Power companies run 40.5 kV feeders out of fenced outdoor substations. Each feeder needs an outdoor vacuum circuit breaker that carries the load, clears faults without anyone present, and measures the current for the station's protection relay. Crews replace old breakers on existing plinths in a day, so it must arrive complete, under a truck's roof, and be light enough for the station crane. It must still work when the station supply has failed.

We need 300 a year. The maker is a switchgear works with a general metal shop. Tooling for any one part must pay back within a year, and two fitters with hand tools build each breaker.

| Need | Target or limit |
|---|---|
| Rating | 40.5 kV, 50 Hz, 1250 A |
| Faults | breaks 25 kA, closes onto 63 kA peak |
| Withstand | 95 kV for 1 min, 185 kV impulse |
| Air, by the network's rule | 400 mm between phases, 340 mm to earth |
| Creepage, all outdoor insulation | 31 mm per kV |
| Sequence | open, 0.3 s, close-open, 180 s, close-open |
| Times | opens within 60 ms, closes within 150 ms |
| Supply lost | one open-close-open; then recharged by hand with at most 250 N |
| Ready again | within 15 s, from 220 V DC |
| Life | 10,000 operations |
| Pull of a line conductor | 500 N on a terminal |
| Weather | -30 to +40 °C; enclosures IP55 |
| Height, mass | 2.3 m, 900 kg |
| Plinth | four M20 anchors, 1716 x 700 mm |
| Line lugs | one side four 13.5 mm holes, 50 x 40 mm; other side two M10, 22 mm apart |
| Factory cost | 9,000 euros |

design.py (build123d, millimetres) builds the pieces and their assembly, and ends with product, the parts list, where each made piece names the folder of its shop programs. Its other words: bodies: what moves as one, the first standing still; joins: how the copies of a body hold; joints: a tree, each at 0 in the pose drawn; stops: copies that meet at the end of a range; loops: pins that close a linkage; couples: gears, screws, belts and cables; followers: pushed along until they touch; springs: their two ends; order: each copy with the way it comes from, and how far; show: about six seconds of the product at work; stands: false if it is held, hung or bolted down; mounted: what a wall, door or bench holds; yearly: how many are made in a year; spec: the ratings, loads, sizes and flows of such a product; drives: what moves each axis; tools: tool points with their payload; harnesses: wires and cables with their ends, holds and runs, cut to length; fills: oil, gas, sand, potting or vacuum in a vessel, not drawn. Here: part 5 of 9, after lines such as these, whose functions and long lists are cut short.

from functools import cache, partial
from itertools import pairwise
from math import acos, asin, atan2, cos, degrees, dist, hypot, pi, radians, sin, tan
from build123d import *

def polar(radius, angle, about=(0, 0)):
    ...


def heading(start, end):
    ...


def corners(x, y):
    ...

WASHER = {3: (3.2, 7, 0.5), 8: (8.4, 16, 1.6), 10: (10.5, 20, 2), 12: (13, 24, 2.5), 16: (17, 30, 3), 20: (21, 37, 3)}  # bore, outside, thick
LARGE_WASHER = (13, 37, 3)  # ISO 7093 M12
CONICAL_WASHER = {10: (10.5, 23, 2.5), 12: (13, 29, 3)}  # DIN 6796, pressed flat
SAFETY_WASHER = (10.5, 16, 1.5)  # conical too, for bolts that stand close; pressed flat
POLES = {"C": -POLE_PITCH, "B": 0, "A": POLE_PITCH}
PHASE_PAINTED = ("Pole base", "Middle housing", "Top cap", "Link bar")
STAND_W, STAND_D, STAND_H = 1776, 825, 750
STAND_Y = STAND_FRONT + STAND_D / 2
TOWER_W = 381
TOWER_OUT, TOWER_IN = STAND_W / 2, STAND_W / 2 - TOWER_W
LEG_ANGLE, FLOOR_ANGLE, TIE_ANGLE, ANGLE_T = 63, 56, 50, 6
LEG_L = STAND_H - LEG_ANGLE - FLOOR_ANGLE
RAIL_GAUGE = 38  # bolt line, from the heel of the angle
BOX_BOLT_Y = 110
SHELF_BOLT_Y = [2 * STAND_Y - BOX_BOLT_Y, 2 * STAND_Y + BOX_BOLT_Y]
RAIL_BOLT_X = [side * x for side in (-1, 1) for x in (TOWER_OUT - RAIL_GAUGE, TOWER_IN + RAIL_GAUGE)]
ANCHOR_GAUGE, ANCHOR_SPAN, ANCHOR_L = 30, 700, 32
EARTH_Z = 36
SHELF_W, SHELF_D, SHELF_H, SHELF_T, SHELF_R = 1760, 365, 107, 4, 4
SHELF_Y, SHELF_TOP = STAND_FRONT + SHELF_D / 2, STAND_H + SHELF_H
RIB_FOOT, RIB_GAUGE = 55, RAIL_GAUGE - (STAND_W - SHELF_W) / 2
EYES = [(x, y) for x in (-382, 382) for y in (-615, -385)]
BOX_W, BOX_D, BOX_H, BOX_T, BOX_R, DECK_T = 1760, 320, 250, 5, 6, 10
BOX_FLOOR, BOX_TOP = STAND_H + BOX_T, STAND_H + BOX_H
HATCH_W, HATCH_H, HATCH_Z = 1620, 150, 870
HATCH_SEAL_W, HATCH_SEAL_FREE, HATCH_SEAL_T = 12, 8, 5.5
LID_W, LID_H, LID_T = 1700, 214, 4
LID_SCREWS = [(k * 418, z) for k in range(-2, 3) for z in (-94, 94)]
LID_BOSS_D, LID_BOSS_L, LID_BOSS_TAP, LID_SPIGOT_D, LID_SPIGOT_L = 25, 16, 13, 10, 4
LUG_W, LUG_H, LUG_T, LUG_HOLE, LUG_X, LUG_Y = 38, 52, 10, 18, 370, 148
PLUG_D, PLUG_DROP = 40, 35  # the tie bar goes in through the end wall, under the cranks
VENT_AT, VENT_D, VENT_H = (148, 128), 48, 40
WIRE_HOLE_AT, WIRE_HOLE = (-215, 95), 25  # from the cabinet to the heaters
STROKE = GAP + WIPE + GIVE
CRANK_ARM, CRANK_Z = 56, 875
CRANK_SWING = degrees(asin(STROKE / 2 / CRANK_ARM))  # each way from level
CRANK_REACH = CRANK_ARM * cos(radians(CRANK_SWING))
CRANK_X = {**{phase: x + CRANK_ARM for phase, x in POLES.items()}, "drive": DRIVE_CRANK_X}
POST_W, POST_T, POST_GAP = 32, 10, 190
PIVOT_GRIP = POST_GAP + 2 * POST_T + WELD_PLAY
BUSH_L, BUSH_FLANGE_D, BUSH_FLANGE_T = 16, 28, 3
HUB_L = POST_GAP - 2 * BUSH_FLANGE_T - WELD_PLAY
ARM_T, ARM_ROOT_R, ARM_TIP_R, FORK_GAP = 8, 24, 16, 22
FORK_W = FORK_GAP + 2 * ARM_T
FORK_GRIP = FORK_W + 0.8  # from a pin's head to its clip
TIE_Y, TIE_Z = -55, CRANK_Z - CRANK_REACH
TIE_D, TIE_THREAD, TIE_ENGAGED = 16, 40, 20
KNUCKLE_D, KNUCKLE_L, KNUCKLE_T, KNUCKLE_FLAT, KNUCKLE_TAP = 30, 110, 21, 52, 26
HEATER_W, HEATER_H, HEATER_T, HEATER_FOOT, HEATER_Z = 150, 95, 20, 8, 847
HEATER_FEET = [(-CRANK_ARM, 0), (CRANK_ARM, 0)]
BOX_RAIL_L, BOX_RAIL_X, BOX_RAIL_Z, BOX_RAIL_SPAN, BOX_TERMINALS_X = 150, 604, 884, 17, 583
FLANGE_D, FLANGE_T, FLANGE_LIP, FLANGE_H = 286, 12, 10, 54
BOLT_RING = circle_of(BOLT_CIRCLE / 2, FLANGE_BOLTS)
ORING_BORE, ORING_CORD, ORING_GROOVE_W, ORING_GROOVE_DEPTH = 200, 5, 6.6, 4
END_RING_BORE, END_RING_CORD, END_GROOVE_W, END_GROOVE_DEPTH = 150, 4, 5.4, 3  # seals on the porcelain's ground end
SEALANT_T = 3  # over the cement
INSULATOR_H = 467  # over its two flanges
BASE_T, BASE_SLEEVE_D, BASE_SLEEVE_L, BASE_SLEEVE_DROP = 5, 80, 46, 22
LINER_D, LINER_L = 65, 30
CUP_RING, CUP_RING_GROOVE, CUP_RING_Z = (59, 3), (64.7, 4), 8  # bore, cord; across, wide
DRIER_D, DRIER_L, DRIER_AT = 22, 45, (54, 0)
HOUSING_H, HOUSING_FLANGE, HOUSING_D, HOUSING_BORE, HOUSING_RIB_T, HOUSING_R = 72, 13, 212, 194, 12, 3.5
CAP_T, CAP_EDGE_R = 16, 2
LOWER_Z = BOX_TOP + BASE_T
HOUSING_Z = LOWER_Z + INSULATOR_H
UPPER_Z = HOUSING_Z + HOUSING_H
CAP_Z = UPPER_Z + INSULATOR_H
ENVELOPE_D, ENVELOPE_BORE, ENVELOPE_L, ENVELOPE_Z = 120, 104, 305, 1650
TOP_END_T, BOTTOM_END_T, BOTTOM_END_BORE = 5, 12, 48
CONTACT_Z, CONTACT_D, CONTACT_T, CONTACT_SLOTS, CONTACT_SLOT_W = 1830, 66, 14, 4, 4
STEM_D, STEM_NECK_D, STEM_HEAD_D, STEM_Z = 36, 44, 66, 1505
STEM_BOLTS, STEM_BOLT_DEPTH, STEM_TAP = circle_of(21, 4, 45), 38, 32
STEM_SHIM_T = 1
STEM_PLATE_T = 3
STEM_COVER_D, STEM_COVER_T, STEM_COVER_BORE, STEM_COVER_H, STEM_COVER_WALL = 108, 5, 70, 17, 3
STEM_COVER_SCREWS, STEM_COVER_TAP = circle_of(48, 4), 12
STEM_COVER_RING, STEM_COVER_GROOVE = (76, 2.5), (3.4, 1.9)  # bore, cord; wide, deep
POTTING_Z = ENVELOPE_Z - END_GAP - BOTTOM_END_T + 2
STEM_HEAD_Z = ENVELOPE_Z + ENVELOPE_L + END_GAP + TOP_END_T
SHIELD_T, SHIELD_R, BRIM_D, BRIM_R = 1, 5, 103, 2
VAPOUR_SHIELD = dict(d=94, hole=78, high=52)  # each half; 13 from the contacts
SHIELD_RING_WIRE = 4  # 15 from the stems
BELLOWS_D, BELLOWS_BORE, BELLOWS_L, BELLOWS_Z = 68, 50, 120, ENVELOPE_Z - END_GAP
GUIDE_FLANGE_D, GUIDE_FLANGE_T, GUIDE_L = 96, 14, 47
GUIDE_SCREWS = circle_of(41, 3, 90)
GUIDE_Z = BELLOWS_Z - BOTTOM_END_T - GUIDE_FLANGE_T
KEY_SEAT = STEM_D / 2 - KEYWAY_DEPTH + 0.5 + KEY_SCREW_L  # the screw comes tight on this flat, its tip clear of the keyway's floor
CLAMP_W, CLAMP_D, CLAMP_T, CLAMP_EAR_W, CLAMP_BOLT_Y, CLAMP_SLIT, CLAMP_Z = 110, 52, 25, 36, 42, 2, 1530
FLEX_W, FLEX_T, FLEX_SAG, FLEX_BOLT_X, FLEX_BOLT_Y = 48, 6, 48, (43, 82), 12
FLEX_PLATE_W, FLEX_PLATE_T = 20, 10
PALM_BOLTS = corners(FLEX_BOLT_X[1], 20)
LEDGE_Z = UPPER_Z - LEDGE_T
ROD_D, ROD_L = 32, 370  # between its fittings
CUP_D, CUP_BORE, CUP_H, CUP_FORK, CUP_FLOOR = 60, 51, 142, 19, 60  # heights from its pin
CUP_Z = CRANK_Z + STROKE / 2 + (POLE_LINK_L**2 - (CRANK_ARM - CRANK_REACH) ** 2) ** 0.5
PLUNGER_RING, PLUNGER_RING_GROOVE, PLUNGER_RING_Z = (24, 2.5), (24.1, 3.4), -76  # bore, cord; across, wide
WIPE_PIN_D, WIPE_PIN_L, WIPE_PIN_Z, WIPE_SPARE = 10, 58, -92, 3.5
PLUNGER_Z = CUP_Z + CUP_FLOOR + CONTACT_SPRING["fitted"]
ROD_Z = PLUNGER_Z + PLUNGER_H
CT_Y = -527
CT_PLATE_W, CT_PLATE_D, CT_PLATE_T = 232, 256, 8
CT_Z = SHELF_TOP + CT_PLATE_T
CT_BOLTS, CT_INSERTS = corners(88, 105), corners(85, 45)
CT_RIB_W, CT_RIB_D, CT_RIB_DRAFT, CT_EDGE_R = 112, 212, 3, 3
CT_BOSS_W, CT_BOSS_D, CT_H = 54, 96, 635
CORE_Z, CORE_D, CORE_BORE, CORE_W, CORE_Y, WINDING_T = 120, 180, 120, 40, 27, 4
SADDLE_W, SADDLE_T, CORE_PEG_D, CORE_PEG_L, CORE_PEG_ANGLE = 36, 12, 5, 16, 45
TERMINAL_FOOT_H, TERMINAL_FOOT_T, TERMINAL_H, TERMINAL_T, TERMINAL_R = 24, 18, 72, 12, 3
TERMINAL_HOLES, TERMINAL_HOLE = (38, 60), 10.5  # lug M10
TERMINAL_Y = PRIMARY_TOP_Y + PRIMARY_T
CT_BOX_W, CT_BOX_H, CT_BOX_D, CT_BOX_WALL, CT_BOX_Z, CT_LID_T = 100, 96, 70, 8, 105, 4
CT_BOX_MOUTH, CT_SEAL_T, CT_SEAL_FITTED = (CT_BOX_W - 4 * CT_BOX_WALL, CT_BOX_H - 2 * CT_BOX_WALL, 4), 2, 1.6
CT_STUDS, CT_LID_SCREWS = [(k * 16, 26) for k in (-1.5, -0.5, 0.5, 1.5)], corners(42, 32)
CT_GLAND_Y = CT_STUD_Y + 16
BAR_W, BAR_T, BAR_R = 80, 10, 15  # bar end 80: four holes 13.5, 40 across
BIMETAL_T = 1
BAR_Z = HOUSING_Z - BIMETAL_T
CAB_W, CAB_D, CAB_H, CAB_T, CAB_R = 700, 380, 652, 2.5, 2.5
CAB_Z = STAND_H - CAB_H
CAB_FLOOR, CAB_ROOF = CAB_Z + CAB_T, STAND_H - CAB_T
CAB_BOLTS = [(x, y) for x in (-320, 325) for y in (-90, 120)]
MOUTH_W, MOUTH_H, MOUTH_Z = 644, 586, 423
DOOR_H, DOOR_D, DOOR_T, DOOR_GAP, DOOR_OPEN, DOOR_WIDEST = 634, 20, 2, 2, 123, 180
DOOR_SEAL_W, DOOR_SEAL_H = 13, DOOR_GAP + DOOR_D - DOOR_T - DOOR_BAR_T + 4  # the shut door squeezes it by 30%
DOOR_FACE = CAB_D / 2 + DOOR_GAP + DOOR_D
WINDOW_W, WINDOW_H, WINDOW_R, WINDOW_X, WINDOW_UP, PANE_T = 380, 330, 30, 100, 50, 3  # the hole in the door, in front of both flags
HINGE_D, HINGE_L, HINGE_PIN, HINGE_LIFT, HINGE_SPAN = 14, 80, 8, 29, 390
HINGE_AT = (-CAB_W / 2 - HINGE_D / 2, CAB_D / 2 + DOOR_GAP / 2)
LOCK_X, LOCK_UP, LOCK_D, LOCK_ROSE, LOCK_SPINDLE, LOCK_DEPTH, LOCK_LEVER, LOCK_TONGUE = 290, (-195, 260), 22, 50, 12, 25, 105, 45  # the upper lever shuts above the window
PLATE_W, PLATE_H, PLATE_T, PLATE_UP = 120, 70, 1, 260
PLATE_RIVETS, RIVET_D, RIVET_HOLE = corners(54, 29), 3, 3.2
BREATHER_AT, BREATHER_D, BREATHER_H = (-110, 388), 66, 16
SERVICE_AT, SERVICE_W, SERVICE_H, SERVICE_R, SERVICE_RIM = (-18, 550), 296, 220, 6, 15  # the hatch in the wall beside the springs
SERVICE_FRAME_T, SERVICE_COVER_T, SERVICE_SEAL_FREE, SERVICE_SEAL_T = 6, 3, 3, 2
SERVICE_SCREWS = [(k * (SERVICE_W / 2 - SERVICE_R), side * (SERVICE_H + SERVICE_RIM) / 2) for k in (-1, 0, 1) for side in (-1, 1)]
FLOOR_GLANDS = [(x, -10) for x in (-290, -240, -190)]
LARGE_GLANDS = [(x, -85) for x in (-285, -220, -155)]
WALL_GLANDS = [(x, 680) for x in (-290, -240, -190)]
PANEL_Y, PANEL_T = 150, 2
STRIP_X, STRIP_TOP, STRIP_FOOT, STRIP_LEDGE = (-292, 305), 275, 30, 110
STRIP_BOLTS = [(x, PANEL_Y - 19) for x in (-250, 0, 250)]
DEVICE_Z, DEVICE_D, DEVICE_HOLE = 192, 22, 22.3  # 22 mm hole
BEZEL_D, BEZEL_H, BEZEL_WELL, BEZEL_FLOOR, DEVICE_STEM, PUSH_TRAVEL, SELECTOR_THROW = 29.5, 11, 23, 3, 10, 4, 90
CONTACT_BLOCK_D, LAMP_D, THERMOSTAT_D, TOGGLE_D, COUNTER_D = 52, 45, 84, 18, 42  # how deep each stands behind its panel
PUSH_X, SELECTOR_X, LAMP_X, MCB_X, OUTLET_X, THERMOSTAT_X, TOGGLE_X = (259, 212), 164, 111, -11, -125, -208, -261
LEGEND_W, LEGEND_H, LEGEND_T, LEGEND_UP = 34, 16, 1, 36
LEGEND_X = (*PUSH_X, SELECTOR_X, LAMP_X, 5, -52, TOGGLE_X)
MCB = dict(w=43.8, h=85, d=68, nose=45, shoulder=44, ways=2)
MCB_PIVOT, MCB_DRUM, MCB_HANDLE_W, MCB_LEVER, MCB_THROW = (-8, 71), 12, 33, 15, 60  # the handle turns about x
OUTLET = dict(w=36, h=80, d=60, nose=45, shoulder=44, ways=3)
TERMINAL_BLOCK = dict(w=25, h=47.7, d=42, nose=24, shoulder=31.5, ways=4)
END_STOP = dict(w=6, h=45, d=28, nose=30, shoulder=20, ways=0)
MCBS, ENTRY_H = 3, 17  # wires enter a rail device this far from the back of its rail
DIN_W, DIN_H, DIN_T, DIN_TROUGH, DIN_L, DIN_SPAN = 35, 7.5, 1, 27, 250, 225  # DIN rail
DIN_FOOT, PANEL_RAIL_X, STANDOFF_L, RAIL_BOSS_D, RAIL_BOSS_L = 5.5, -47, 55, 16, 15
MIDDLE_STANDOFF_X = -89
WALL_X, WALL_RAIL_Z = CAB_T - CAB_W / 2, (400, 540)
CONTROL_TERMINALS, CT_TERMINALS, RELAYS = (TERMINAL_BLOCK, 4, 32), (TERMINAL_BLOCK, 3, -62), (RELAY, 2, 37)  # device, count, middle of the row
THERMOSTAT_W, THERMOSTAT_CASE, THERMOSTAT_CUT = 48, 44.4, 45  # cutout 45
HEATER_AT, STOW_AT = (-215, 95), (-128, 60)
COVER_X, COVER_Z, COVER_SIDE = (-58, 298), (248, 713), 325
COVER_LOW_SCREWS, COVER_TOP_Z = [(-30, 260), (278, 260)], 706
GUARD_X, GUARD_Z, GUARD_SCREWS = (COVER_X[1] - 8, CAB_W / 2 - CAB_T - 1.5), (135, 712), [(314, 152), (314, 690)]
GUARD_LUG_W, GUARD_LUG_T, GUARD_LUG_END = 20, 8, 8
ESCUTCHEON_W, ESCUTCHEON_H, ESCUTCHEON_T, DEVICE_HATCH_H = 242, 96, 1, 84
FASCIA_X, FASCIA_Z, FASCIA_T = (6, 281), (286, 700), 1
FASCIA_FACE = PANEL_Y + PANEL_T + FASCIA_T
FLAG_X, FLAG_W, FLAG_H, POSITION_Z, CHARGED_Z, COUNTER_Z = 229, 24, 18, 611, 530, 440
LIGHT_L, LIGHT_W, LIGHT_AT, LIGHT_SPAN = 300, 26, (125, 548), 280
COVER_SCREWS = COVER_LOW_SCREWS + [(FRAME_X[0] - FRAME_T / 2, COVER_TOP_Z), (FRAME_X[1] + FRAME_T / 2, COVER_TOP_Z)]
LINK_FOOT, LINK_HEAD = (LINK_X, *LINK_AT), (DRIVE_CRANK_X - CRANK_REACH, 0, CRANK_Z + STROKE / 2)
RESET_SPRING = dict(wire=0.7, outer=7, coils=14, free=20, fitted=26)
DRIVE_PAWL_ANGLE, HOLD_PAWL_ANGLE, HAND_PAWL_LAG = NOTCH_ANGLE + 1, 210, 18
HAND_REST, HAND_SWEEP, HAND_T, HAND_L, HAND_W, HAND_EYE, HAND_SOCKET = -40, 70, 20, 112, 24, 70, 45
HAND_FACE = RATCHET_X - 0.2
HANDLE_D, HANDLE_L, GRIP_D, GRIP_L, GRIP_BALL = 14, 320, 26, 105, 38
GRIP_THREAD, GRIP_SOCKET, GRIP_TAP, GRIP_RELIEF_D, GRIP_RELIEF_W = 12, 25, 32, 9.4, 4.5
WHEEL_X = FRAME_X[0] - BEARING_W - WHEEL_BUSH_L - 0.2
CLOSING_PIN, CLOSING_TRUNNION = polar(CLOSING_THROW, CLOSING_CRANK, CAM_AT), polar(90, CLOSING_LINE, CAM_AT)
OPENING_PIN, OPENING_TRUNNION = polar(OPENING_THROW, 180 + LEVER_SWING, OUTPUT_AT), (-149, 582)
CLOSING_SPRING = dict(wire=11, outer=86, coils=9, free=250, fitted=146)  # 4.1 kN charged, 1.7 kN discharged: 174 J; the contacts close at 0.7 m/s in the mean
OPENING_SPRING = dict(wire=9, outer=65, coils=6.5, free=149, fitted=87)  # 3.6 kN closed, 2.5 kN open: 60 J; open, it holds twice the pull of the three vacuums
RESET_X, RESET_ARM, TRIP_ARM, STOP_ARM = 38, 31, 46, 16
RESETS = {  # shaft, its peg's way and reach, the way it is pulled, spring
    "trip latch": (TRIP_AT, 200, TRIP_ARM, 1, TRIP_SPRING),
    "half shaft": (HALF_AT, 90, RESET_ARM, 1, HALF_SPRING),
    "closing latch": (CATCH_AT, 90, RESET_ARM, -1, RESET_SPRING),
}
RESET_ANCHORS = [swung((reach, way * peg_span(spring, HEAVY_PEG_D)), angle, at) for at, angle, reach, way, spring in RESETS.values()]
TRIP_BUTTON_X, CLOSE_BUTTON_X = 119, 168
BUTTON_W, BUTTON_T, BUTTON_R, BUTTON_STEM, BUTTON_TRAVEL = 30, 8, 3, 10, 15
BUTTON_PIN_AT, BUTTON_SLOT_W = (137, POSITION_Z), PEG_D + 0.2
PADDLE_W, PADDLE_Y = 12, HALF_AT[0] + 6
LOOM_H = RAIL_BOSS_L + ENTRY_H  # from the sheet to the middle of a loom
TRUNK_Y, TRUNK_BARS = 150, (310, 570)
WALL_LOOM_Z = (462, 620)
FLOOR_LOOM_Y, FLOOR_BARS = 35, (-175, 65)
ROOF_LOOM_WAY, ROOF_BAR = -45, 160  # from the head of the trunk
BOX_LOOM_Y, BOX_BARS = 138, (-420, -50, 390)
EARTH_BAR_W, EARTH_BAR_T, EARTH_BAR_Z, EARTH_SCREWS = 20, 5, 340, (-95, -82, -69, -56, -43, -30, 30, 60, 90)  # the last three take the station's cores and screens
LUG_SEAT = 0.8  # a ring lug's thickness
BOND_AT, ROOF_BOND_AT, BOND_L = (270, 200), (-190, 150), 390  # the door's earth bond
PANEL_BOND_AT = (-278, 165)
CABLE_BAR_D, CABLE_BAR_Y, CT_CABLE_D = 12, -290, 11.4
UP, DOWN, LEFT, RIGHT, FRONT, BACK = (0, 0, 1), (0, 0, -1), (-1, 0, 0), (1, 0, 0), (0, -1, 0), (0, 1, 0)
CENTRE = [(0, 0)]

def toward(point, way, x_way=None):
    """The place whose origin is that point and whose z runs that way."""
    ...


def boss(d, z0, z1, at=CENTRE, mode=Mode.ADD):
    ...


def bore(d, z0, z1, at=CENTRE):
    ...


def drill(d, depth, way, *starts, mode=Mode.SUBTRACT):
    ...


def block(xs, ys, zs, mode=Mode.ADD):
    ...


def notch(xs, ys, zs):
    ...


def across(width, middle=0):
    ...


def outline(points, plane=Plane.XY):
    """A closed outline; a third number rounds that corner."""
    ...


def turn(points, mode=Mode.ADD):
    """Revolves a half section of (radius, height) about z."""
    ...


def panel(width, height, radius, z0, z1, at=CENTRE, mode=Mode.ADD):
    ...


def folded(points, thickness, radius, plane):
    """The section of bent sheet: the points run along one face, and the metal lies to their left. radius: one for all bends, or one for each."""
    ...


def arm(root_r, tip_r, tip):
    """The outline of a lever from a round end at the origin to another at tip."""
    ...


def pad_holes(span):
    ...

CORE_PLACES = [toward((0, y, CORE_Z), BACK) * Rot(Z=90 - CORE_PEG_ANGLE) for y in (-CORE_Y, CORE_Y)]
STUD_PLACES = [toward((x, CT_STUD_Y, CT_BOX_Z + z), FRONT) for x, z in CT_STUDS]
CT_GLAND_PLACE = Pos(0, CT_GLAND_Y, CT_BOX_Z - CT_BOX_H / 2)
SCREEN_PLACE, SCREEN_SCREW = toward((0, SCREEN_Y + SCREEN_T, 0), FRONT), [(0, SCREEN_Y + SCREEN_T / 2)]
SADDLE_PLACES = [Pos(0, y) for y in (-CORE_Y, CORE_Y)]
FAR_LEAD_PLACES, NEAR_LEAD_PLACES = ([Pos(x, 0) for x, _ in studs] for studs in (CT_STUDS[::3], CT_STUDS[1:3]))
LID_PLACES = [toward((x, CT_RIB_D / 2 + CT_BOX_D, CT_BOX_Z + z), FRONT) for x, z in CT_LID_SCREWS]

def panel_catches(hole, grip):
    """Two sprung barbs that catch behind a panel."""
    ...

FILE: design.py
def make_lock_body():
    """The pin in its face stops the handle at each end of a quarter turn."""
    with BuildPart() as lock:
        turn([(0, 0.2 - LOCK_DEPTH), (LOCK_D / 2, 0.2 - LOCK_DEPTH), (LOCK_D / 2, 0), (LOCK_ROSE / 2, 0), (LOCK_ROSE / 2, 12, 8), (0, 12)])
        bore(LOCK_SPINDLE + 0.1, -LOCK_DEPTH, 12)
        block((7, 9), (-2, 0), (12, 14))
    return lock.part


def make_lock_handle():
    with BuildPart() as handle:
        boss(LOCK_SPINDLE, -LOCK_DEPTH, 13)
        turn([(0, 12.1), (13, 12.1), (13, 42, 5), (0, 42)])
        extrude(Pos(0, 0, 31) * arm(11, 6, (0, LOCK_LEVER - 6)), 9)
        block(across(8), across(8), (-LOCK_DEPTH - 4, -LOCK_DEPTH))
        notch(across(7), across(2), (22, 42))
        extrude(outline([(6.5, -2), (11, -2), (10, 6), (6, 10), (2, 11), (0, 11), (0, 6.5), (4.6, 4.6)], Plane.XY.offset(12.1)), 2.2, mode=Mode.SUBTRACT)
    return handle.part


def make_lock_key():
    """It stands in the handle's cylinder."""
    side = [(3.5, 22), (3.5, 45), (11, 49, 3), (11, 66, 7)]
    with BuildPart() as key:
        extrude(outline(side + [(-x, *rest) for x, *rest in side[::-1]], Plane.XZ), 1, both=True)
        drill(4.5, 2, BACK, (0, -1, 61))
    return key.part


def make_lock_tongue():
    with BuildPart() as tongue:
        panel(19, LOCK_TONGUE + 10, 6, 0, 4, [(0, 5 - LOCK_TONGUE / 2)])
        notch(across(8), across(8), (0, 4))
    return tongue.part


def din_rail(length):
    """Its back is z = 0."""
    lip, trough = DIN_W / 2, DIN_TROUGH / 2
    with BuildPart() as rail:
        section = [(-lip, DIN_H - DIN_T), (-trough, DIN_H - DIN_T), (-trough, 0), (trough, 0), (trough, DIN_H - DIN_T), (lip, DIN_H - DIN_T)]
        extrude(folded(section, DIN_T, 0.3, Plane.YZ), length / 2, both=True)
        with BuildSketch():
            with GridLocations(25, 0, length // 25, 1):
                SlotOverall(15, 5.3)
        extrude(amount=DIN_T, mode=Mode.SUBTRACT)
    return rail.part


def entries(size, side):
    """Where the wires go into the upper (1) or lower (-1) side of a rail device."""
    return [((k + 0.5) * size["w"] / size["ways"] - size["w"] / 2, side * size["h"] / 2, ENTRY_H) for k in range(size["ways"])]


def din_device(size):
    """DIN foot; z = 0 is the back of its rail."""
    block(across(size["w"]), across(size["h"]), (DIN_H - DIN_FOOT, DIN_H + size["shoulder"]))
    block(across(size["w"]), across(size["nose"]), (DIN_H, DIN_H + size["d"]))
    notch(across(size["w"]), across(DIN_W - 3), (0, DIN_H))
    notch(across(size["w"]), across(DIN_W + 0.2), (DIN_H - DIN_T - 0.2, DIN_H))
    for side in (-1, 1) if size["ways"] else ():  # each way has its wire entry and the well of its screw
        drill(4.5, 10, (0, -side, 0), *entries(size, side))
        drill(4.5, 8, DOWN, *[(x, y - 6 * side, DIN_H + size["shoulder"]) for x, y, _ in entries(size, side)])


def rail_block(size):
    with BuildPart() as device:
        din_device(size)
    return device.part


def make_miniature_breaker():
    with BuildPart() as breaker:
        din_device(MCB)
        notch(across(MCB_HANDLE_W + 0.2), across(MCB_DRUM + 0.2, MCB_PIVOT[0]), (MCB_PIVOT[1], DIN_H + MCB["d"]))
        for d, length in ((MCB_DRUM + 0.2, MCB_HANDLE_W + 0.2), (4.1, MCB_HANDLE_W + 3.2)):
            drill(d, length, RIGHT, (-length / 2, *MCB_PIVOT))
    return breaker.part


def make_breaker_handle():
    """Its pivot is the x axis."""
    with BuildPart() as handle:
        for d, length in ((MCB_DRUM, MCB_HANDLE_W), (4, MCB_HANDLE_W + 3)):
            drill(d, length, RIGHT, (-length / 2, 0, 0), mode=Mode.ADD)
        block(across(MCB_HANDLE_W), across(5), (0, MCB_LEVER))
        fillet(handle.edges().filter_by(Axis.X).group_by(Axis.Z)[-1], 1.5)
    return handle.part


def make_outlet():
    face = DIN_H + OUTLET["d"]
    with BuildPart() as outlet:
        din_device(OUTLET)
        with Locations((0, 6, face)), PolarLocations(9, 3, 90):
            Box(7, 2, 20, mode=Mode.SUBTRACT)
        with Locations(*[(x, -12, face) for x in across(12.7)]):
            Box(2, 7, 20, mode=Mode.SUBTRACT)
    return outlet.part


def device_bezel(depth):
    """22 mm device; the panel's face is z = 0."""
    turn([(0, -depth), (DEVICE_D / 2, -depth), (DEVICE_D / 2, 0), (BEZEL_D / 2, 0), (BEZEL_D / 2, BEZEL_H, 2), (0, BEZEL_H)])


def make_device_head():
    """Guides a push button's cap or the selector's knob."""
    with BuildPart() as head:
        device_bezel(14)
        bore(BEZEL_WELL, BEZEL_FLOOR, BEZEL_H)
        bore(DEVICE_STEM + 0.1, -14, BEZEL_FLOOR)
    return head.part


def make_push_cap():
    with BuildPart() as cap:
        boss(BEZEL_WELL - 0.2, BEZEL_FLOOR + PUSH_TRAVEL, BEZEL_H + 1)
        fillet(cap.edges().sort_by(Axis.Z)[-1], 1)
        boss(DEVICE_STEM, -10, BEZEL_H)
    return cap.part


def make_selector_knob():
    with BuildPart() as knob:
        boss(BEZEL_WELL - 0.2, BEZEL_FLOOR, BEZEL_H + 2)
        boss(DEVICE_STEM, -10, BEZEL_H)
        panel(34, 7, 3, BEZEL_H + 0.5, BEZEL_H + 14)
    return knob.part


def make_contact_block():
    with BuildPart() as contacts:
        panel(30, 40, 2, -CONTACT_BLOCK_D, -PANEL_T)
        bore(DEVICE_D, -15, 0)
    return contacts.part


def make_signal_lamp():
    with BuildPart() as lamp:
        device_bezel(LAMP_D)
        turn([(0, 11), (12, 11), (12, 16, 4), (0, 16)])
    return lamp.part


def make_thermostat():
    with BuildPart() as thermostat:
        panel(THERMOSTAT_W, THERMOSTAT_W, 2, 0, 11)
        notch(across(36), (2, 18), (10.5, 11))
        block(across(THERMOSTAT_CASE), across(THERMOSTAT_CASE), (-THERMOSTAT_D, 0))
        panel_catches(THERMOSTAT_CUT, PANEL_T)
    return thermostat.part


def make_toggle_switch():
    with BuildPart() as switch:
        block(across(10), across(0.8), (-TOGGLE_D, -13))
        block(across(13), across(8), (-13, -PANEL_T))
        turn([(0, -3), (3, -3), (3, 5), (1.35, 5), (1.65, 14.8, 1.2), (0, 14.8)])
    return switch.part


# ---------------------------------------------------------------- where each copy stands

HERE, OVER, ABOUT = Location(), Rot(Y=180), Rot(Z=180)


def each(*levels):
    """Every place of the last list within every place of those before it."""
    first, *rest = levels
    return [place * inner for place in first for inner in each(*rest)] if rest else list(first)


def level(z, points=CENTRE, way=HERE):
    return [Pos(x, y, z) * way for x, y in points]


def on_shaft(x, at, angle=0):
    """For a piece of the drive: its z runs along +x."""
    return toward((x, *at), RIGHT, (0, *polar(1, angle)))


def in_box(x, y, z, angle=0):
    """For a piece of the linkage: its z runs along -y."""
    return toward((x, y, z), FRONT, (cos(radians(angle)), 0, sin(radians(angle))))


def bolted(name, d, heads, grip=None, spring=None, plain=None, soft=False):
    """Bolts whose heads bear at these places; through a grip, they get a washer and a nut. On soft castings the head has a washer too.
    spring: the conical washer of a joint that carries the current. plain: the thickness of the washers, if not the usual one.
    """
    lock, plain = spring[2] if spring else 0, WASHER[d][2] if plain is None else plain
    places = {f"{name} head washer": heads} if soft else {}
    seats = each(heads, level(plain if soft else 0))
    places[f"{name} bolt"] = seats if grip else each(seats, level(lock))
    if grip:
        under = each(heads, level(-grip, way=OVER))
        seats = each(under, level(plain))
        places |= {f"{name} nut": each(seats, level(lock))} | ({f"{name} washer": under} if plain else {})
    return places | ({f"{name} lock washer": seats} if spring else {})


def in_row(size, count, middle=0):
    return [Pos(middle + (k - (count - 1) / 2) * size["w"], 0) for k in range(count)]


def row_ends(size, count, middle=0):
    return [Pos(x, 0) for x in across(count * size["w"] + END_STOP["w"], middle)]


def stand_places():
    halves = [Pos(0, STAND_Y) * half for half in (HERE, ABOUT)]
    towers, sides = across(TOWER_OUT + TOWER_IN), (-1, 1)
    ends = each(halves, [Pos(-TOWER_OUT, 0) * Rot(Z=-90)])
    anchors = each(ends, level(0, [(x, ANCHOR_GAUGE) for x in across(ANCHOR_SPAN)]))
    ribs = (-SHELF_W / 2, TOWER_IN + RAIL_GAUGE - RIB_GAUGE)
    under_rails, cable_ways = STAND_H - ANGLE_T, [(x, CT_Y + CT_GLAND_Y) for x in POLES.values()]
    return {
        "Long floor rail": each(halves, [Pos(0, -STAND_D / 2)]),
        "End floor rail": ends,
        "Inner floor rail": each(halves, [Pos(-TOWER_IN, 0, ANGLE_T) * Rot(Z=90)]),
        "Leg": [toward((x + sx * TOWER_W / 2, STAND_Y + sy * STAND_D / 2, FLOOR_ANGLE + LEG_L / 2), (-sx, 0, 0), (0, 0, -sx * sy)) for x in towers for sx, sy in corners(1, 1)],
        "Short top rail": [toward((x, STAND_Y + side * STAND_D / 2, STAND_H), DOWN, (side, 0, 0)) for x in towers for side in sides],
        "Long top rail": [toward((x + side * TOWER_W / 2, STAND_Y, STAND_H), DOWN, (0, -side, 0)) for x in towers for side in sides],
        "Cable bar": [toward((0, CABLE_BAR_Y, STAND_H - LEG_ANGLE - CABLE_BAR_D / 2), RIGHT)],
        "Anchor stud": each(anchors, level(ANCHOR_L)),
        "Anchor washer": each(anchors, level(ANGLE_T)),
        "Anchor nut": each(anchors, level(ANGLE_T + WASHER[20][2])),
        **bolted("Earth", 12, each(ends, [toward((0, ANGLE_T, EARTH_Z), BACK)]), ANGLE_T),
        "Shelf": [Pos(0, SHELF_Y, SHELF_TOP)],
        "Shelf rib": level(STAND_H, [(x, SHELF_Y) for x in ribs]),
        "Mirrored shelf rib": level(STAND_H, [(-x, SHELF_Y) for x in ribs]),
        **bolted("Shelf", 12, level(under_rails, [(x, y) for x in RAIL_BOLT_X for y in SHELF_BOLT_Y], OVER), ANGLE_T + SHELF_T),
        **bolted("Eye", 12, level(SHELF_TOP, EYES), SHELF_T),
        "Shelf gland": level(SHELF_TOP - SHELF_T, cable_ways, OVER),
        "Shelf gland nut": level(SHELF_TOP, cable_ways),
        **bolted("Box", 12, level(under_rails, [(x, y) for x in RAIL_BOLT_X for y in across(2 * BOX_BOLT_Y)], OVER), ANGLE_T + BOX_T),
    }


def linkage_places():
    pivots = [in_box(x, 0, CRANK_Z) for x in CRANK_X.values()]
    tips = [(x - CRANK_REACH, CRANK_Z + STROKE / 2) for x in CRANK_X.values()]
    knuckles = {name: on_shaft(x - STROKE / 2, (TIE_Y, TIE_Z)) for name, x in CRANK_X.items()}
    spans = {"Long tie rod": ("C", "B"), "Short tie rod": ("B", "drive"), "Middle tie rod": ("drive", "A")}
    pins = {
        "Tie": [in_box(x - STROKE / 2, TIE_Y + FORK_W / 2, TIE_Z) for x in CRANK_X.values()],
        "Crank": [in_box(x, FORK_W / 2, z) for x, z in tips],
        "Cup": [in_box(x, FORK_W / 2, CUP_Z) for x in POLES.values()],
    }
    hatch = toward((0, BOX_D / 2, HATCH_Z), BACK)
    face, terminals = POST_GAP / 2 + POST_T, (TERMINAL_BLOCK, 2, BOX_RAIL_X - BOX_TERMINALS_X)
    heaters = [toward((POLES[phase], face, HEATER_Z), BACK, outward) for phase, outward in (("C", LEFT), ("A", RIGHT))]
    rail = [toward((BOX_RAIL_X, face, BOX_RAIL_Z), BACK, LEFT)]
    return {
        "Trough": level(STAND_H),
        "Box end": [on_shaft(x, (0, BOX_FLOOR)) for x in (-BOX_W / 2, BOX_W / 2 - BOX_T)],
        "Deck": level(BOX_TOP - DECK_T),
        "Lifting lug": [in_box(x, y, BOX_TOP) for x, y in corners(LUG_X, LUG_Y)],
        "Post": [in_box(x - CRANK_ARM, y, BOX_FLOOR) for x in POLES.values() for y in across(POST_GAP + POST_T)],
        "Pivot post": [in_box(x, y, BOX_FLOOR) for x in CRANK_X.values() for y in across(POST_GAP + POST_T)],
        "Blanking plug": [toward((side * BOX_W / 2, TIE_Y, TIE_Z - PLUG_DROP), (side, 0, 0)) for side in (-1, 1)],
        "Deck breather": level(BOX_TOP, [VENT_AT]),
        "Box gasket": [hatch],
        "Box cover": each([hatch], level(HATCH_SEAL_T)),
        "Cover stop": each([hatch], level(0, LID_SCREWS)),
        "Box cover screw": each([hatch], level(HATCH_SEAL_T + LID_T, LID_SCREWS)),
        "Cover boss": each([hatch], level(LID_SPIGOT_L - BOX_T, LID_SCREWS, OVER)),
        "Box heater": heaters,
        "Box heater screw": each(heaters, level(HEATER_FOOT + HEATER_T, HEATER_FEET)),
        "Box rail": rail,
        "Box rail screw": [toward((x, face + DIN_T, BOX_RAIL_Z), BACK) for x in across(BOX_RAIL_SPAN, POLES["A"] - CRANK_ARM)],
        "Box terminal": each(rail, in_row(*terminals)),
        "Box end stop": each(rail, row_ends(*terminals)),
        "Box lacing bar": level(BOX_FLOOR, [(x, BOX_LOOM_Y) for x in BOX_BARS], Rot(Z=90)),
        "Crank hub": each(pivots, level(-HUB_L / 2)),
        "Crank arm": [in_box(x, y, CRANK_Z, angle - CRANK_SWING) for x in CRANK_X.values() for middle, angle in ((0, 180), (TIE_Y, 270)) for y in across(FORK_GAP + ARM_T, middle)[::-1]],
        "Crank bush": each(pivots, [HERE, OVER], level(-HUB_L / 2 - BUSH_FLANGE_T)),
        "Pole link": [in_box(x, 0, z, heading((x, z), (pole, CUP_Z))) for pole, (x, z) in zip(POLES.values(), tips)],
        "Tie knuckle": list(knuckles.values()),
        **{name: [knuckles[first] * Pos(0, 0, KNUCKLE_L / 2 - TIE_ENGAGED)] for name, (first, _) in spans.items()},
        "Tie lock nut": [knuckles[first] * Pos(0, 0, KNUCKLE_L / 2) for first, _ in spans.values()],
        "Left-hand lock nut": [knuckles[second] * OVER * Pos(0, 0, KNUCKLE_L / 2) for _, second in spans.values()],
        "Pivot pin": pivots,
        "Pivot clip": each(pivots, [HERE, OVER], level(PIVOT_GRIP / 2 + 0.025, way=Rot(Z=90))),
        **{f"{name} pin": places for name, places in pins.items()},
        **{f"{name} clip": each(places, level(FORK_GRIP + 0.025, way=Rot(Z=90))) for name, places in pins.items()},
    }


def pole_places():
    insulators = level(LOWER_Z) + level(UPPER_Z)
    flanges = each(insulators, [HERE, Pos(0, 0, INSULATOR_H) * OVER])
    links = [Pos(0, 0, CLAMP_Z) * half for half in (HERE, ABOUT)]
    shields = each(level(CONTACT_Z + SHIELD_T), [HERE, OVER], level(-VAPOUR_SHIELD["high"]))
    cap_top = CAP_Z + CAP_T
    one = {
        "Pole base": level(BOX_TOP),
        "Base sleeve": level(BOX_TOP - BASE_SLEEVE_DROP),
        "Liner bush": level(BOX_TOP - BASE_SLEEVE_DROP + BASE_SLEEVE_L - LINER_L),
        "Cup O-ring": level(BOX_TOP - BASE_SLEEVE_DROP + CUP_RING_Z),
        "Desiccant": level(LOWER_Z, [DRIER_AT]),
        "Porcelain": each(insulators, level(FLANGE_LIP)),
        "Flange": flanges,
        "Cement": flanges,
        "Cement sealant": each(flanges, level(FLANGE_H - SEALANT_T)),
        "Porcelain O-ring": each(flanges, level(FLANGE_LIP - END_GROOVE_DEPTH / 2)),
        "O-ring": each(flanges, level(ORING_GROOVE_DEPTH / 2)),
        "Middle housing": level(HOUSING_Z),
        "Top cap": level(CAP_Z),
        **bolted("Base", 10, level(LOWER_Z + FLANGE_T, BOLT_RING)),
        **bolted("Lower flange", 10, level(HOUSING_Z - FLANGE_T, BOLT_RING, OVER), FLANGE_T + HOUSING_FLANGE, plain=0),
        **bolted("Upper flange", 10, level(UPPER_Z + FLANGE_T, BOLT_RING), FLANGE_T + HOUSING_FLANGE, plain=0),
        **bolted("Cap", 10, level(CAP_Z + CAP_T, BOLT_RING), FLANGE_T + CAP_T, plain=0),
        "Stem shim": level(CAP_Z - STEM_SHIM_T),
        "Stem plate": level(cap_top),
        "Stem cover": level(cap_top),
        "Stem cover O-ring": level(cap_top + STEM_COVER_GROOVE[1] / 2),
        "Stem cover screw": level(cap_top + STEM_COVER_T, STEM_COVER_SCREWS),
        **bolted("Stem", 10, level(cap_top + STEM_PLATE_T, STEM_BOLTS), spring=CONICAL_WASHER[10]),
        "Envelope": level(ENVELOPE_Z),
        "Seal ring": level(ENVELOPE_Z, way=OVER) + level(ENVELOPE_Z + ENVELOPE_L),
        "Top end plate": level(STEM_HEAD_Z - TOP_END_T, way=OVER),
        "Bottom end plate": level(BELLOWS_Z),
        "Fixed stem": level(CONTACT_Z + CONTACT_T),
        "Fixed contact": level(CONTACT_Z),
        "Moving contact": level(CONTACT_Z, way=OVER),
        "Moving stem": level(STEM_Z),
        "Vapour shield": shields,
        "Shield ring": each(shields, level(SHIELD_T + SHIELD_RING_WIRE / 2)),
        "End shield": level(BELLOWS_Z) + level(STEM_HEAD_Z - TOP_END_T, way=OVER),
        "Getter": level(STEM_HEAD_Z - TOP_END_T, way=OVER),
        "Bellows": level(BELLOWS_Z),
        "Bellows shield": level(BELLOWS_Z + BELLOWS_L + SHIELD_T, way=OVER),
        "Stem guide": level(GUIDE_Z),
        "Guide screw": level(GUIDE_Z, GUIDE_SCREWS, OVER),
        "Key screw": [toward((0, -KEY_SEAT, GUIDE_Z + GUIDE_FLANGE_T / 2), FRONT)],
        "Potting": [HERE],
        "Potting cushion": level(POTTING_Z),
        "Stem clamp": level(CLAMP_Z),
        **bolted("Clamp", 10, [toward((CLAMP_EAR_W / 2, CLAMP_BOLT_Y, CLAMP_Z + CLAMP_T / 2), RIGHT, UP)], CLAMP_EAR_W, CONICAL_WASHER[10], plain=0),
        "Flexible link": links,
        "Link plate": each(links, level(-FLEX_T - FLEX_PLATE_T / 2, [(FLEX_BOLT_X[0], 0)])),
        **bolted("Inner link", 10, level(CLAMP_Z + CLAMP_T, corners(FLEX_BOLT_X[0], FLEX_BOLT_Y)), spring=CONICAL_WASHER[10]),
        "Palm plate": each(level(LEDGE_Z - FLEX_T - FLEX_PLATE_T), [HERE, ABOUT]),
        **bolted("Outer link", 10, level(LEDGE_Z - FLEX_T - FLEX_PLATE_T, PALM_BOLTS, OVER), spring=CONICAL_WASHER[10]),
        "Rod cap": level(ROD_Z + ROD_L),
        "Stem lock nut": level(STEM_Z, way=OVER),
        "Insulating rod": level(ROD_Z),
        "Rod jacket": level(ROD_Z),
        "Plunger O-ring": level(PLUNGER_Z + PLUNGER_RING_Z),
        "Rod plunger": level(PLUNGER_Z),
        "Wipe pin": [toward((0, -WIPE_PIN_L / 2, PLUNGER_Z + WIPE_PIN_Z), BACK)],
        "Contact spring": level(CUP_Z + CUP_FLOOR),
        "Spring cup": level(CUP_Z),
        "Link bar": level(BAR_Z),
        "Bimetal plate": level(BAR_Z),
        **bolted("Pad", 12, level(HOUSING_Z + HOUSING_FLANGE, pad_holes(BAR_W / 2)), HOUSING_FLANGE + BIMETAL_T + BAR_T, CONICAL_WASHER[12], LARGE_WASHER[2], soft=True),
    }
    painted = {f"{name} {phase}": each([Pos(x, 0)], one[name]) for name in PHASE_PAINTED for phase, x in POLES.items()}
    return {name: each([Pos(x, 0) for x in POLES.values()], places) for name, places in one.items() if name not in PHASE_PAINTED} | painted


def transformer_places():
    lid, terminal = toward((0, CT_RIB_D / 2 + CT_BOX_D, CT_BOX_Z), BACK), Pos(0, TERMINAL_Y, CT_H)
    one = {
        "CT body": [HERE],
        "Primary leg": [HERE, ABOUT],
        "Primary bar": [toward((0, 0, CORE_Z), BACK)],
        "Core saddle": SADDLE_PLACES,
        "CT screen": [SCREEN_PLACE],
        "Screen screw": level(-CT_PLATE_T, SCREEN_SCREW, OVER),
        "Core earthing pin": each(SADDLE_PLACES, level(CORE_Z - CORE_D / 2 - CORE_PEG_L)),
        "Near secondary lead": NEAR_LEAD_PLACES,
        "Far secondary lead": FAR_LEAD_PLACES,
        "CT core": CORE_PLACES,
        "CT winding": CORE_PLACES,
        "CT line terminal": [ABOUT * terminal],
        "CT link terminal": [terminal],
        "Foot insert": level(0, CT_INSERTS),
        "Terminal insert": STUD_PLACES + LID_PLACES,
        "Secondary screw": each(STUD_PLACES, [OVER]),
        "CT lid gasket": [lid],
        "CT box lid": each([lid], level(CT_SEAL_FITTED)),
        "CT lid screw": each([lid], level(CT_SEAL_FITTED + CT_LID_T, CT_LID_SCREWS)),
        "Gland insert": [CT_GLAND_PLACE],
        "CT gland": [CT_GLAND_PLACE * OVER],
        "CT base plate": level(-CT_PLATE_T),
        **bolted("CT foot", 12, level(-CT_PLATE_T, CT_INSERTS, OVER)),
        **bolted("CT plate", 12, level(0, CT_BOLTS), CT_PLATE_T + SHELF_T),
        **bolted("CT terminal", 10, [terminal * toward((0, TERMINAL_FOOT_T + BAR_T, z), BACK) for z in TERMINAL_HOLES], TERMINAL_FOOT_T + BAR_T, SAFETY_WASHER),
    }
    return {name: each([Pos(x, CT_Y, CT_Z) for x in POLES.values()], places) for name, places in one.items()}


DOOR_PLACE = Pos(*HINGE_AT) * Rot(Z=DOOR_OPEN) * toward((-HINGE_AT[0], DOOR_FACE - HINGE_AT[1], MOUTH_Z), BACK, LEFT)

def cabinet_places():
    service = [toward((CAB_W / 2, *SERVICE_AT), RIGHT)]
    hinges = [Pos(*HINGE_AT, z) for z in across(HINGE_SPAN, MOUTH_Z)]
    locks = [DOOR_PLACE * Pos(-LOCK_X, up) for up in LOCK_UP]
    window = [DOOR_PLACE * Pos(-WINDOW_X, WINDOW_UP, -DOOR_T / 2)]
    breather = [toward((CAB_W / 2, *BREATHER_AT), RIGHT)]
    floor_glands, wall_glands = level(CAB_Z, FLOOR_GLANDS, OVER), [toward((x, -CAB_D / 2, z), FRONT) for x, z in WALL_GLANDS]
    large_glands, inside = level(CAB_Z, LARGE_GLANDS, OVER), level(-CAB_T, way=OVER)
    return {
        "Cabinet shell": level(CAB_Z),
        "Cabinet floor": level(CAB_Z),
        "Cabinet roof": level(CAB_ROOF),
        "Door frame": [toward((0, CAB_D / 2, CAB_Z), FRONT)],
        "Door gasket": [toward((0, CAB_D / 2, MOUTH_Z), BACK)],
        **bolted("Cabinet", 10, level(BOX_FLOOR, CAB_BOLTS), BOX_T + CAB_T),
        "Roof grommet": level(CAB_ROOF, [WIRE_HOLE_AT]),
        "Wall lacing bar": [toward((WALL_X, 0, z), RIGHT, UP) for z in WALL_LOOM_Z] + [toward((WALL_X, TRUNK_Y, z), RIGHT) for z in TRUNK_BARS],
        "Floor lacing bar": level(CAB_FLOOR, [(x, FLOOR_LOOM_Y) for x in FLOOR_BARS], Rot(Z=90)),
        "Roof lacing bar": level(CAB_ROOF, [polar(ROOF_BAR, ROOF_LOOM_WAY, (WALL_X + LOOM_H, TRUNK_Y))], Rot(Z=ROOF_LOOM_WAY + 90) * OVER),
        "Roof boss": level(CAB_ROOF, [ROOF_BOND_AT], OVER),
        "Roof bond screw": level(CAB_ROOF - RAIL_BOSS_L - LUG_SEAT, [ROOF_BOND_AT], OVER),
        "Service frame": each(service, level(-CAB_T - SERVICE_FRAME_T)),
        "Service gasket": service,
        "Service cover": each(service, level(SERVICE_SEAL_T)),
        "Service screw": each(service, level(SERVICE_SEAL_T + SERVICE_COVER_T, SERVICE_SCREWS)),
        "Wall breather": breather,
        "Wall breather nut": each(breather, inside),
        "Floor gland": floor_glands,
        "Floor gland nut": each(floor_glands, inside),
        "Floor gland plug": floor_glands,
        "Large gland": large_glands,
        "Large gland nut": each(large_glands, inside),
        "Large gland plug": large_glands,
        "Wall gland": wall_glands,
        "Wall gland nut": each(wall_glands, inside),
        "Hinge pin half": hinges,
        "Hinge ring": each(hinges, level(-0.5)),
        "Hinge socket half": each(hinges, [Rot(Z=DOOR_OPEN)]),
        "Door": [DOOR_PLACE],
        "Door rail": each([DOOR_PLACE], level(-DOOR_T, [(0, y) for y in across(MOUTH_H + DOOR_SEAL_W)], OVER)),
        "Door stile": each([DOOR_PLACE], level(-DOOR_T, [(x, 0) for x in across(MOUTH_W + DOOR_SEAL_W)], OVER * Rot(Z=90))),
        "Window seal": window,
        "Window pane": window,
        "Rating plate": [DOOR_PLACE * Pos(0, PLATE_UP)],
        "Plate rivet": each([DOOR_PLACE * Pos(0, PLATE_UP)], level(PLATE_T, PLATE_RIVETS)),
        "Door boss": each([DOOR_PLACE], level(-DOOR_T, [BOND_AT], OVER)),
        "Door bond screw": each([DOOR_PLACE], level(-DOOR_T - RAIL_BOSS_L - LUG_SEAT, [BOND_AT], OVER)),
        "Lock body": locks,
        "Lock nut": each(locks, level(-DOOR_T, way=OVER)),
        "Lock handle": locks,
        "Lock key": locks,
        "Lock tongue": each(locks, level(-LOCK_DEPTH - 4)),
    }


def control_places():
    def facing(x, z=DEVICE_Z, y=PANEL_Y):
        return [toward((x, y, z), BACK, LEFT)]

    panel_rail = [toward((PANEL_RAIL_X, PANEL_Y - PANEL_T - STANDOFF_L - DIN_T, DEVICE_Z), BACK, LEFT)]
    wall_rails = [toward((WALL_X + RAIL_BOSS_L, 0, z), RIGHT) for z in WALL_RAIL_Z]
    earth_bar = [toward((WALL_X + RAIL_BOSS_L, 0, EARTH_BAR_Z), RIGHT)]
    fixings = [(x, 0) for x in across(DIN_SPAN)]
    standoffs = [*fixings, (PANEL_RAIL_X - MIDDLE_STANDOFF_X, 0)]
    breakers, outlet = (MCB, MCBS, PANEL_RAIL_X - MCB_X), (OUTLET, 1, PANEL_RAIL_X - OUTLET_X)
    cases = each(panel_rail, in_row(*breakers))
    handles = each(cases, [Pos(0, *MCB_PIVOT) * Rot(X=-MCB_THROW / 2)])
    lower, upper = wall_rails[:1], wall_rails[1:]
    guides = facing(TRIP_BUTTON_X, POSITION_Z, FASCIA_FACE) + facing(CLOSE_BUTTON_X, POSITION_Z, FASCIA_FACE)
    light = [toward((COVER_X[0], *LIGHT_AT), LEFT, UP)]
    heater, bond = level(STRIP_TOP, [HEATER_AT]), [toward((PANEL_BOND_AT[0], PANEL_Y - PANEL_T, PANEL_BOND_AT[1]), FRONT)]
    return {
        "Control panel": [Pos(0, PANEL_Y, CAB_FLOOR)],
        "Panel screw": level(CAB_Z, STRIP_BOLTS, OVER),
        "Panel nut": level(CAB_FLOOR + PANEL_T, STRIP_BOLTS),
        "Panel boss": bond,
        "Panel bond screw": each(bond, level(RAIL_BOSS_L + LUG_SEAT)),
        "Close push button": facing(PUSH_X[0]),
        "Open push button": facing(PUSH_X[1]),
        "Push button head": facing(PUSH_X[0]) + facing(PUSH_X[1]),
        "Push button contacts": facing(PUSH_X[0]) + facing(PUSH_X[1]),
        "Selector": facing(SELECTOR_X),
        "Selector knob": each(facing(SELECTOR_X), [Rot(Z=SELECTOR_THROW / 2)]),
        "Selector contacts": facing(SELECTOR_X),
        "Signal lamp": facing(LAMP_X),
        "Signal lamp nut": each(facing(LAMP_X), level(-PANEL_T, way=OVER)),
        "Thermostat": facing(THERMOSTAT_X),
        "Light switch": facing(TOGGLE_X),
        "Light switch nut": facing(TOGGLE_X),
        "Legend plate": [place for x in LEGEND_X for place in facing(x, DEVICE_Z + LEGEND_UP, PANEL_Y + ESCUTCHEON_T * (abs(x - PANEL_RAIL_X) < ESCUTCHEON_W / 2))],
        "Escutcheon": facing(PANEL_RAIL_X),
        "Panel rail": panel_rail,
        "Rail standoff": each(panel_rail, level(DIN_T, standoffs)),
        "Standoff rear screw": each(panel_rail, level(0, standoffs, OVER)),
        "Standoff front screw": each(facing(PANEL_RAIL_X), level(ESCUTCHEON_T, fixings) + level(0, standoffs[2:])),
        "Motor breaker": cases[:1],
        "Miniature breaker": cases[1:],
        "Motor breaker handle": handles[:1],
        "Breaker handle": handles[1:],
        "Outlet": each(panel_rail, in_row(*outlet)),
        "Wall rail": wall_rails,
        "Rail boss": each(wall_rails + earth_bar, level(-RAIL_BOSS_L, fixings)),
        "Rail screw": each(wall_rails, level(DIN_T, fixings)),
        "Earth bar": earth_bar,
        "Earth bar screw": each(earth_bar, level(EARTH_BAR_T, fixings)),
        "Earth lug screw": each(earth_bar, level(EARTH_BAR_T + LUG_SEAT, [(x, 0) for x in EARTH_SCREWS])),
        "Control terminal": each(lower, in_row(*CONTROL_TERMINALS)),
        "Secondary terminal": each(upper, in_row(*CT_TERMINALS)),
        "Relay": each(upper, in_row(*RELAYS)),
        "End stop": each(panel_rail, row_ends(*breakers) + row_ends(*outlet)) + each(lower, row_ends(*CONTROL_TERMINALS)) + each(upper, row_ends(*CT_TERMINALS) + row_ends(*RELAYS)),
        "Cabinet heater": heater,
        "Cabinet heater screw": each(heater, level(HEATER_FOOT + HEATER_T, HEATER_FEET)),
        "Heater nut": each(heater, level(-PANEL_T, HEATER_FEET, OVER)),
        "Charging handle": level(CAB_FLOOR, [STOW_AT]),
        "Handle grip": level(CAB_FLOOR + HANDLE_L - GRIP_SOCKET, [STOW_AT]),
        "Drive cover": [Pos(0, PANEL_Y, COVER_Z[0])],
        "Fascia": [Pos(0, PANEL_Y + PANEL_T, COVER_Z[0])],
        "Drive cover screw": [toward((x, PANEL_Y + PANEL_T, z), BACK) for x, z in COVER_SCREWS],
        "Spring guard": [toward((0, PANEL_Y, 0), FRONT)],
        "Guard lug": [toward((x, PANEL_Y - PANEL_T - GUARD_LUG_T / 2, z), FRONT) for x, z in GUARD_SCREWS],
        "Guard screw": [toward((x, PANEL_Y, z), BACK) for x, z in GUARD_SCREWS],
        "Button guide": guides,
        "Button guide nut": each(guides, level(-FASCIA_T - PANEL_T, way=OVER)),
        "Trip button": facing(TRIP_BUTTON_X, POSITION_Z, PADDLE_Y),
        "Closing button": facing(CLOSE_BUTTON_X, POSITION_Z, PADDLE_Y),
        "Button pin": [on_shaft(x - BUTTON_STEM / 2 + 1, BUTTON_PIN_AT) for x in (TRIP_BUTTON_X, CLOSE_BUTTON_X)],
        "Counter": facing(FLAG_X, COUNTER_Z, FASCIA_FACE),
        "Strip light": light,
        "Clinch nut": [toward((x, PANEL_Y - PANEL_T, z), FRONT) for x, z in COVER_LOW_SCREWS] + each(light, level(-PANEL_T, [(x, 0) for x in across(LIGHT_SPAN)], OVER)),
        "Light screw": each(light, level(4, [(x, 0) for x in across(LIGHT_SPAN)])),
    }


LINK_PLACE, LINK_L = Plane(origin=LINK_FOOT, z_dir=Vector(LINK_HEAD) - Vector(LINK_FOOT), x_dir=RIGHT).location, dist(LINK_FOOT, LINK_HEAD)
PAWLS = {  # the face that carries it, the side on which it lies, its angle
    "drive pawl": (WHEEL_X, -1, DRIVE_PAWL_ANGLE),
    "holding pawl": (HAND_FACE, 1, HOLD_PAWL_ANGLE),
    "hand pawl": (HAND_FACE, 1, HAND_REST - HAND_PAWL_LAG),
}
MAIN_SPRINGS = {"Closing": (CLOSING_SPRING, CLOSING_PIN, CLOSING_TRUNNION), "Opening": (OPENING_SPRING, OPENING_PIN, OPENING_TRUNNION)}


def between_pegs(x, anchor, peg, spring=RESET_SPRING):
    """A tension spring is drawn without the hooks that lie in its pegs' necks"""
    way = heading(anchor, peg)
    return toward((x, *polar((dist(anchor, peg) - spring["fitted"]) / 2, way, anchor)), (0, *polar(1, way)))


def crosswise(x, at, angle, back):
    """A pin through a shaft of the drive, starting that far behind its axis."""
    return toward((x, *polar(-back, angle, at)), (0, *polar(1, angle)))


LATCH_PEGS = [crosswise(RESET_X, at, angle, -reach) for at, angle, reach, *_ in RESETS.values()]
LATCH_SPRINGS = [between_pegs(RESET_X, anchor, polar(reach, angle, at), spring) for anchor, (at, angle, reach, _, spring) in zip(RESET_ANCHORS, RESETS.values())]
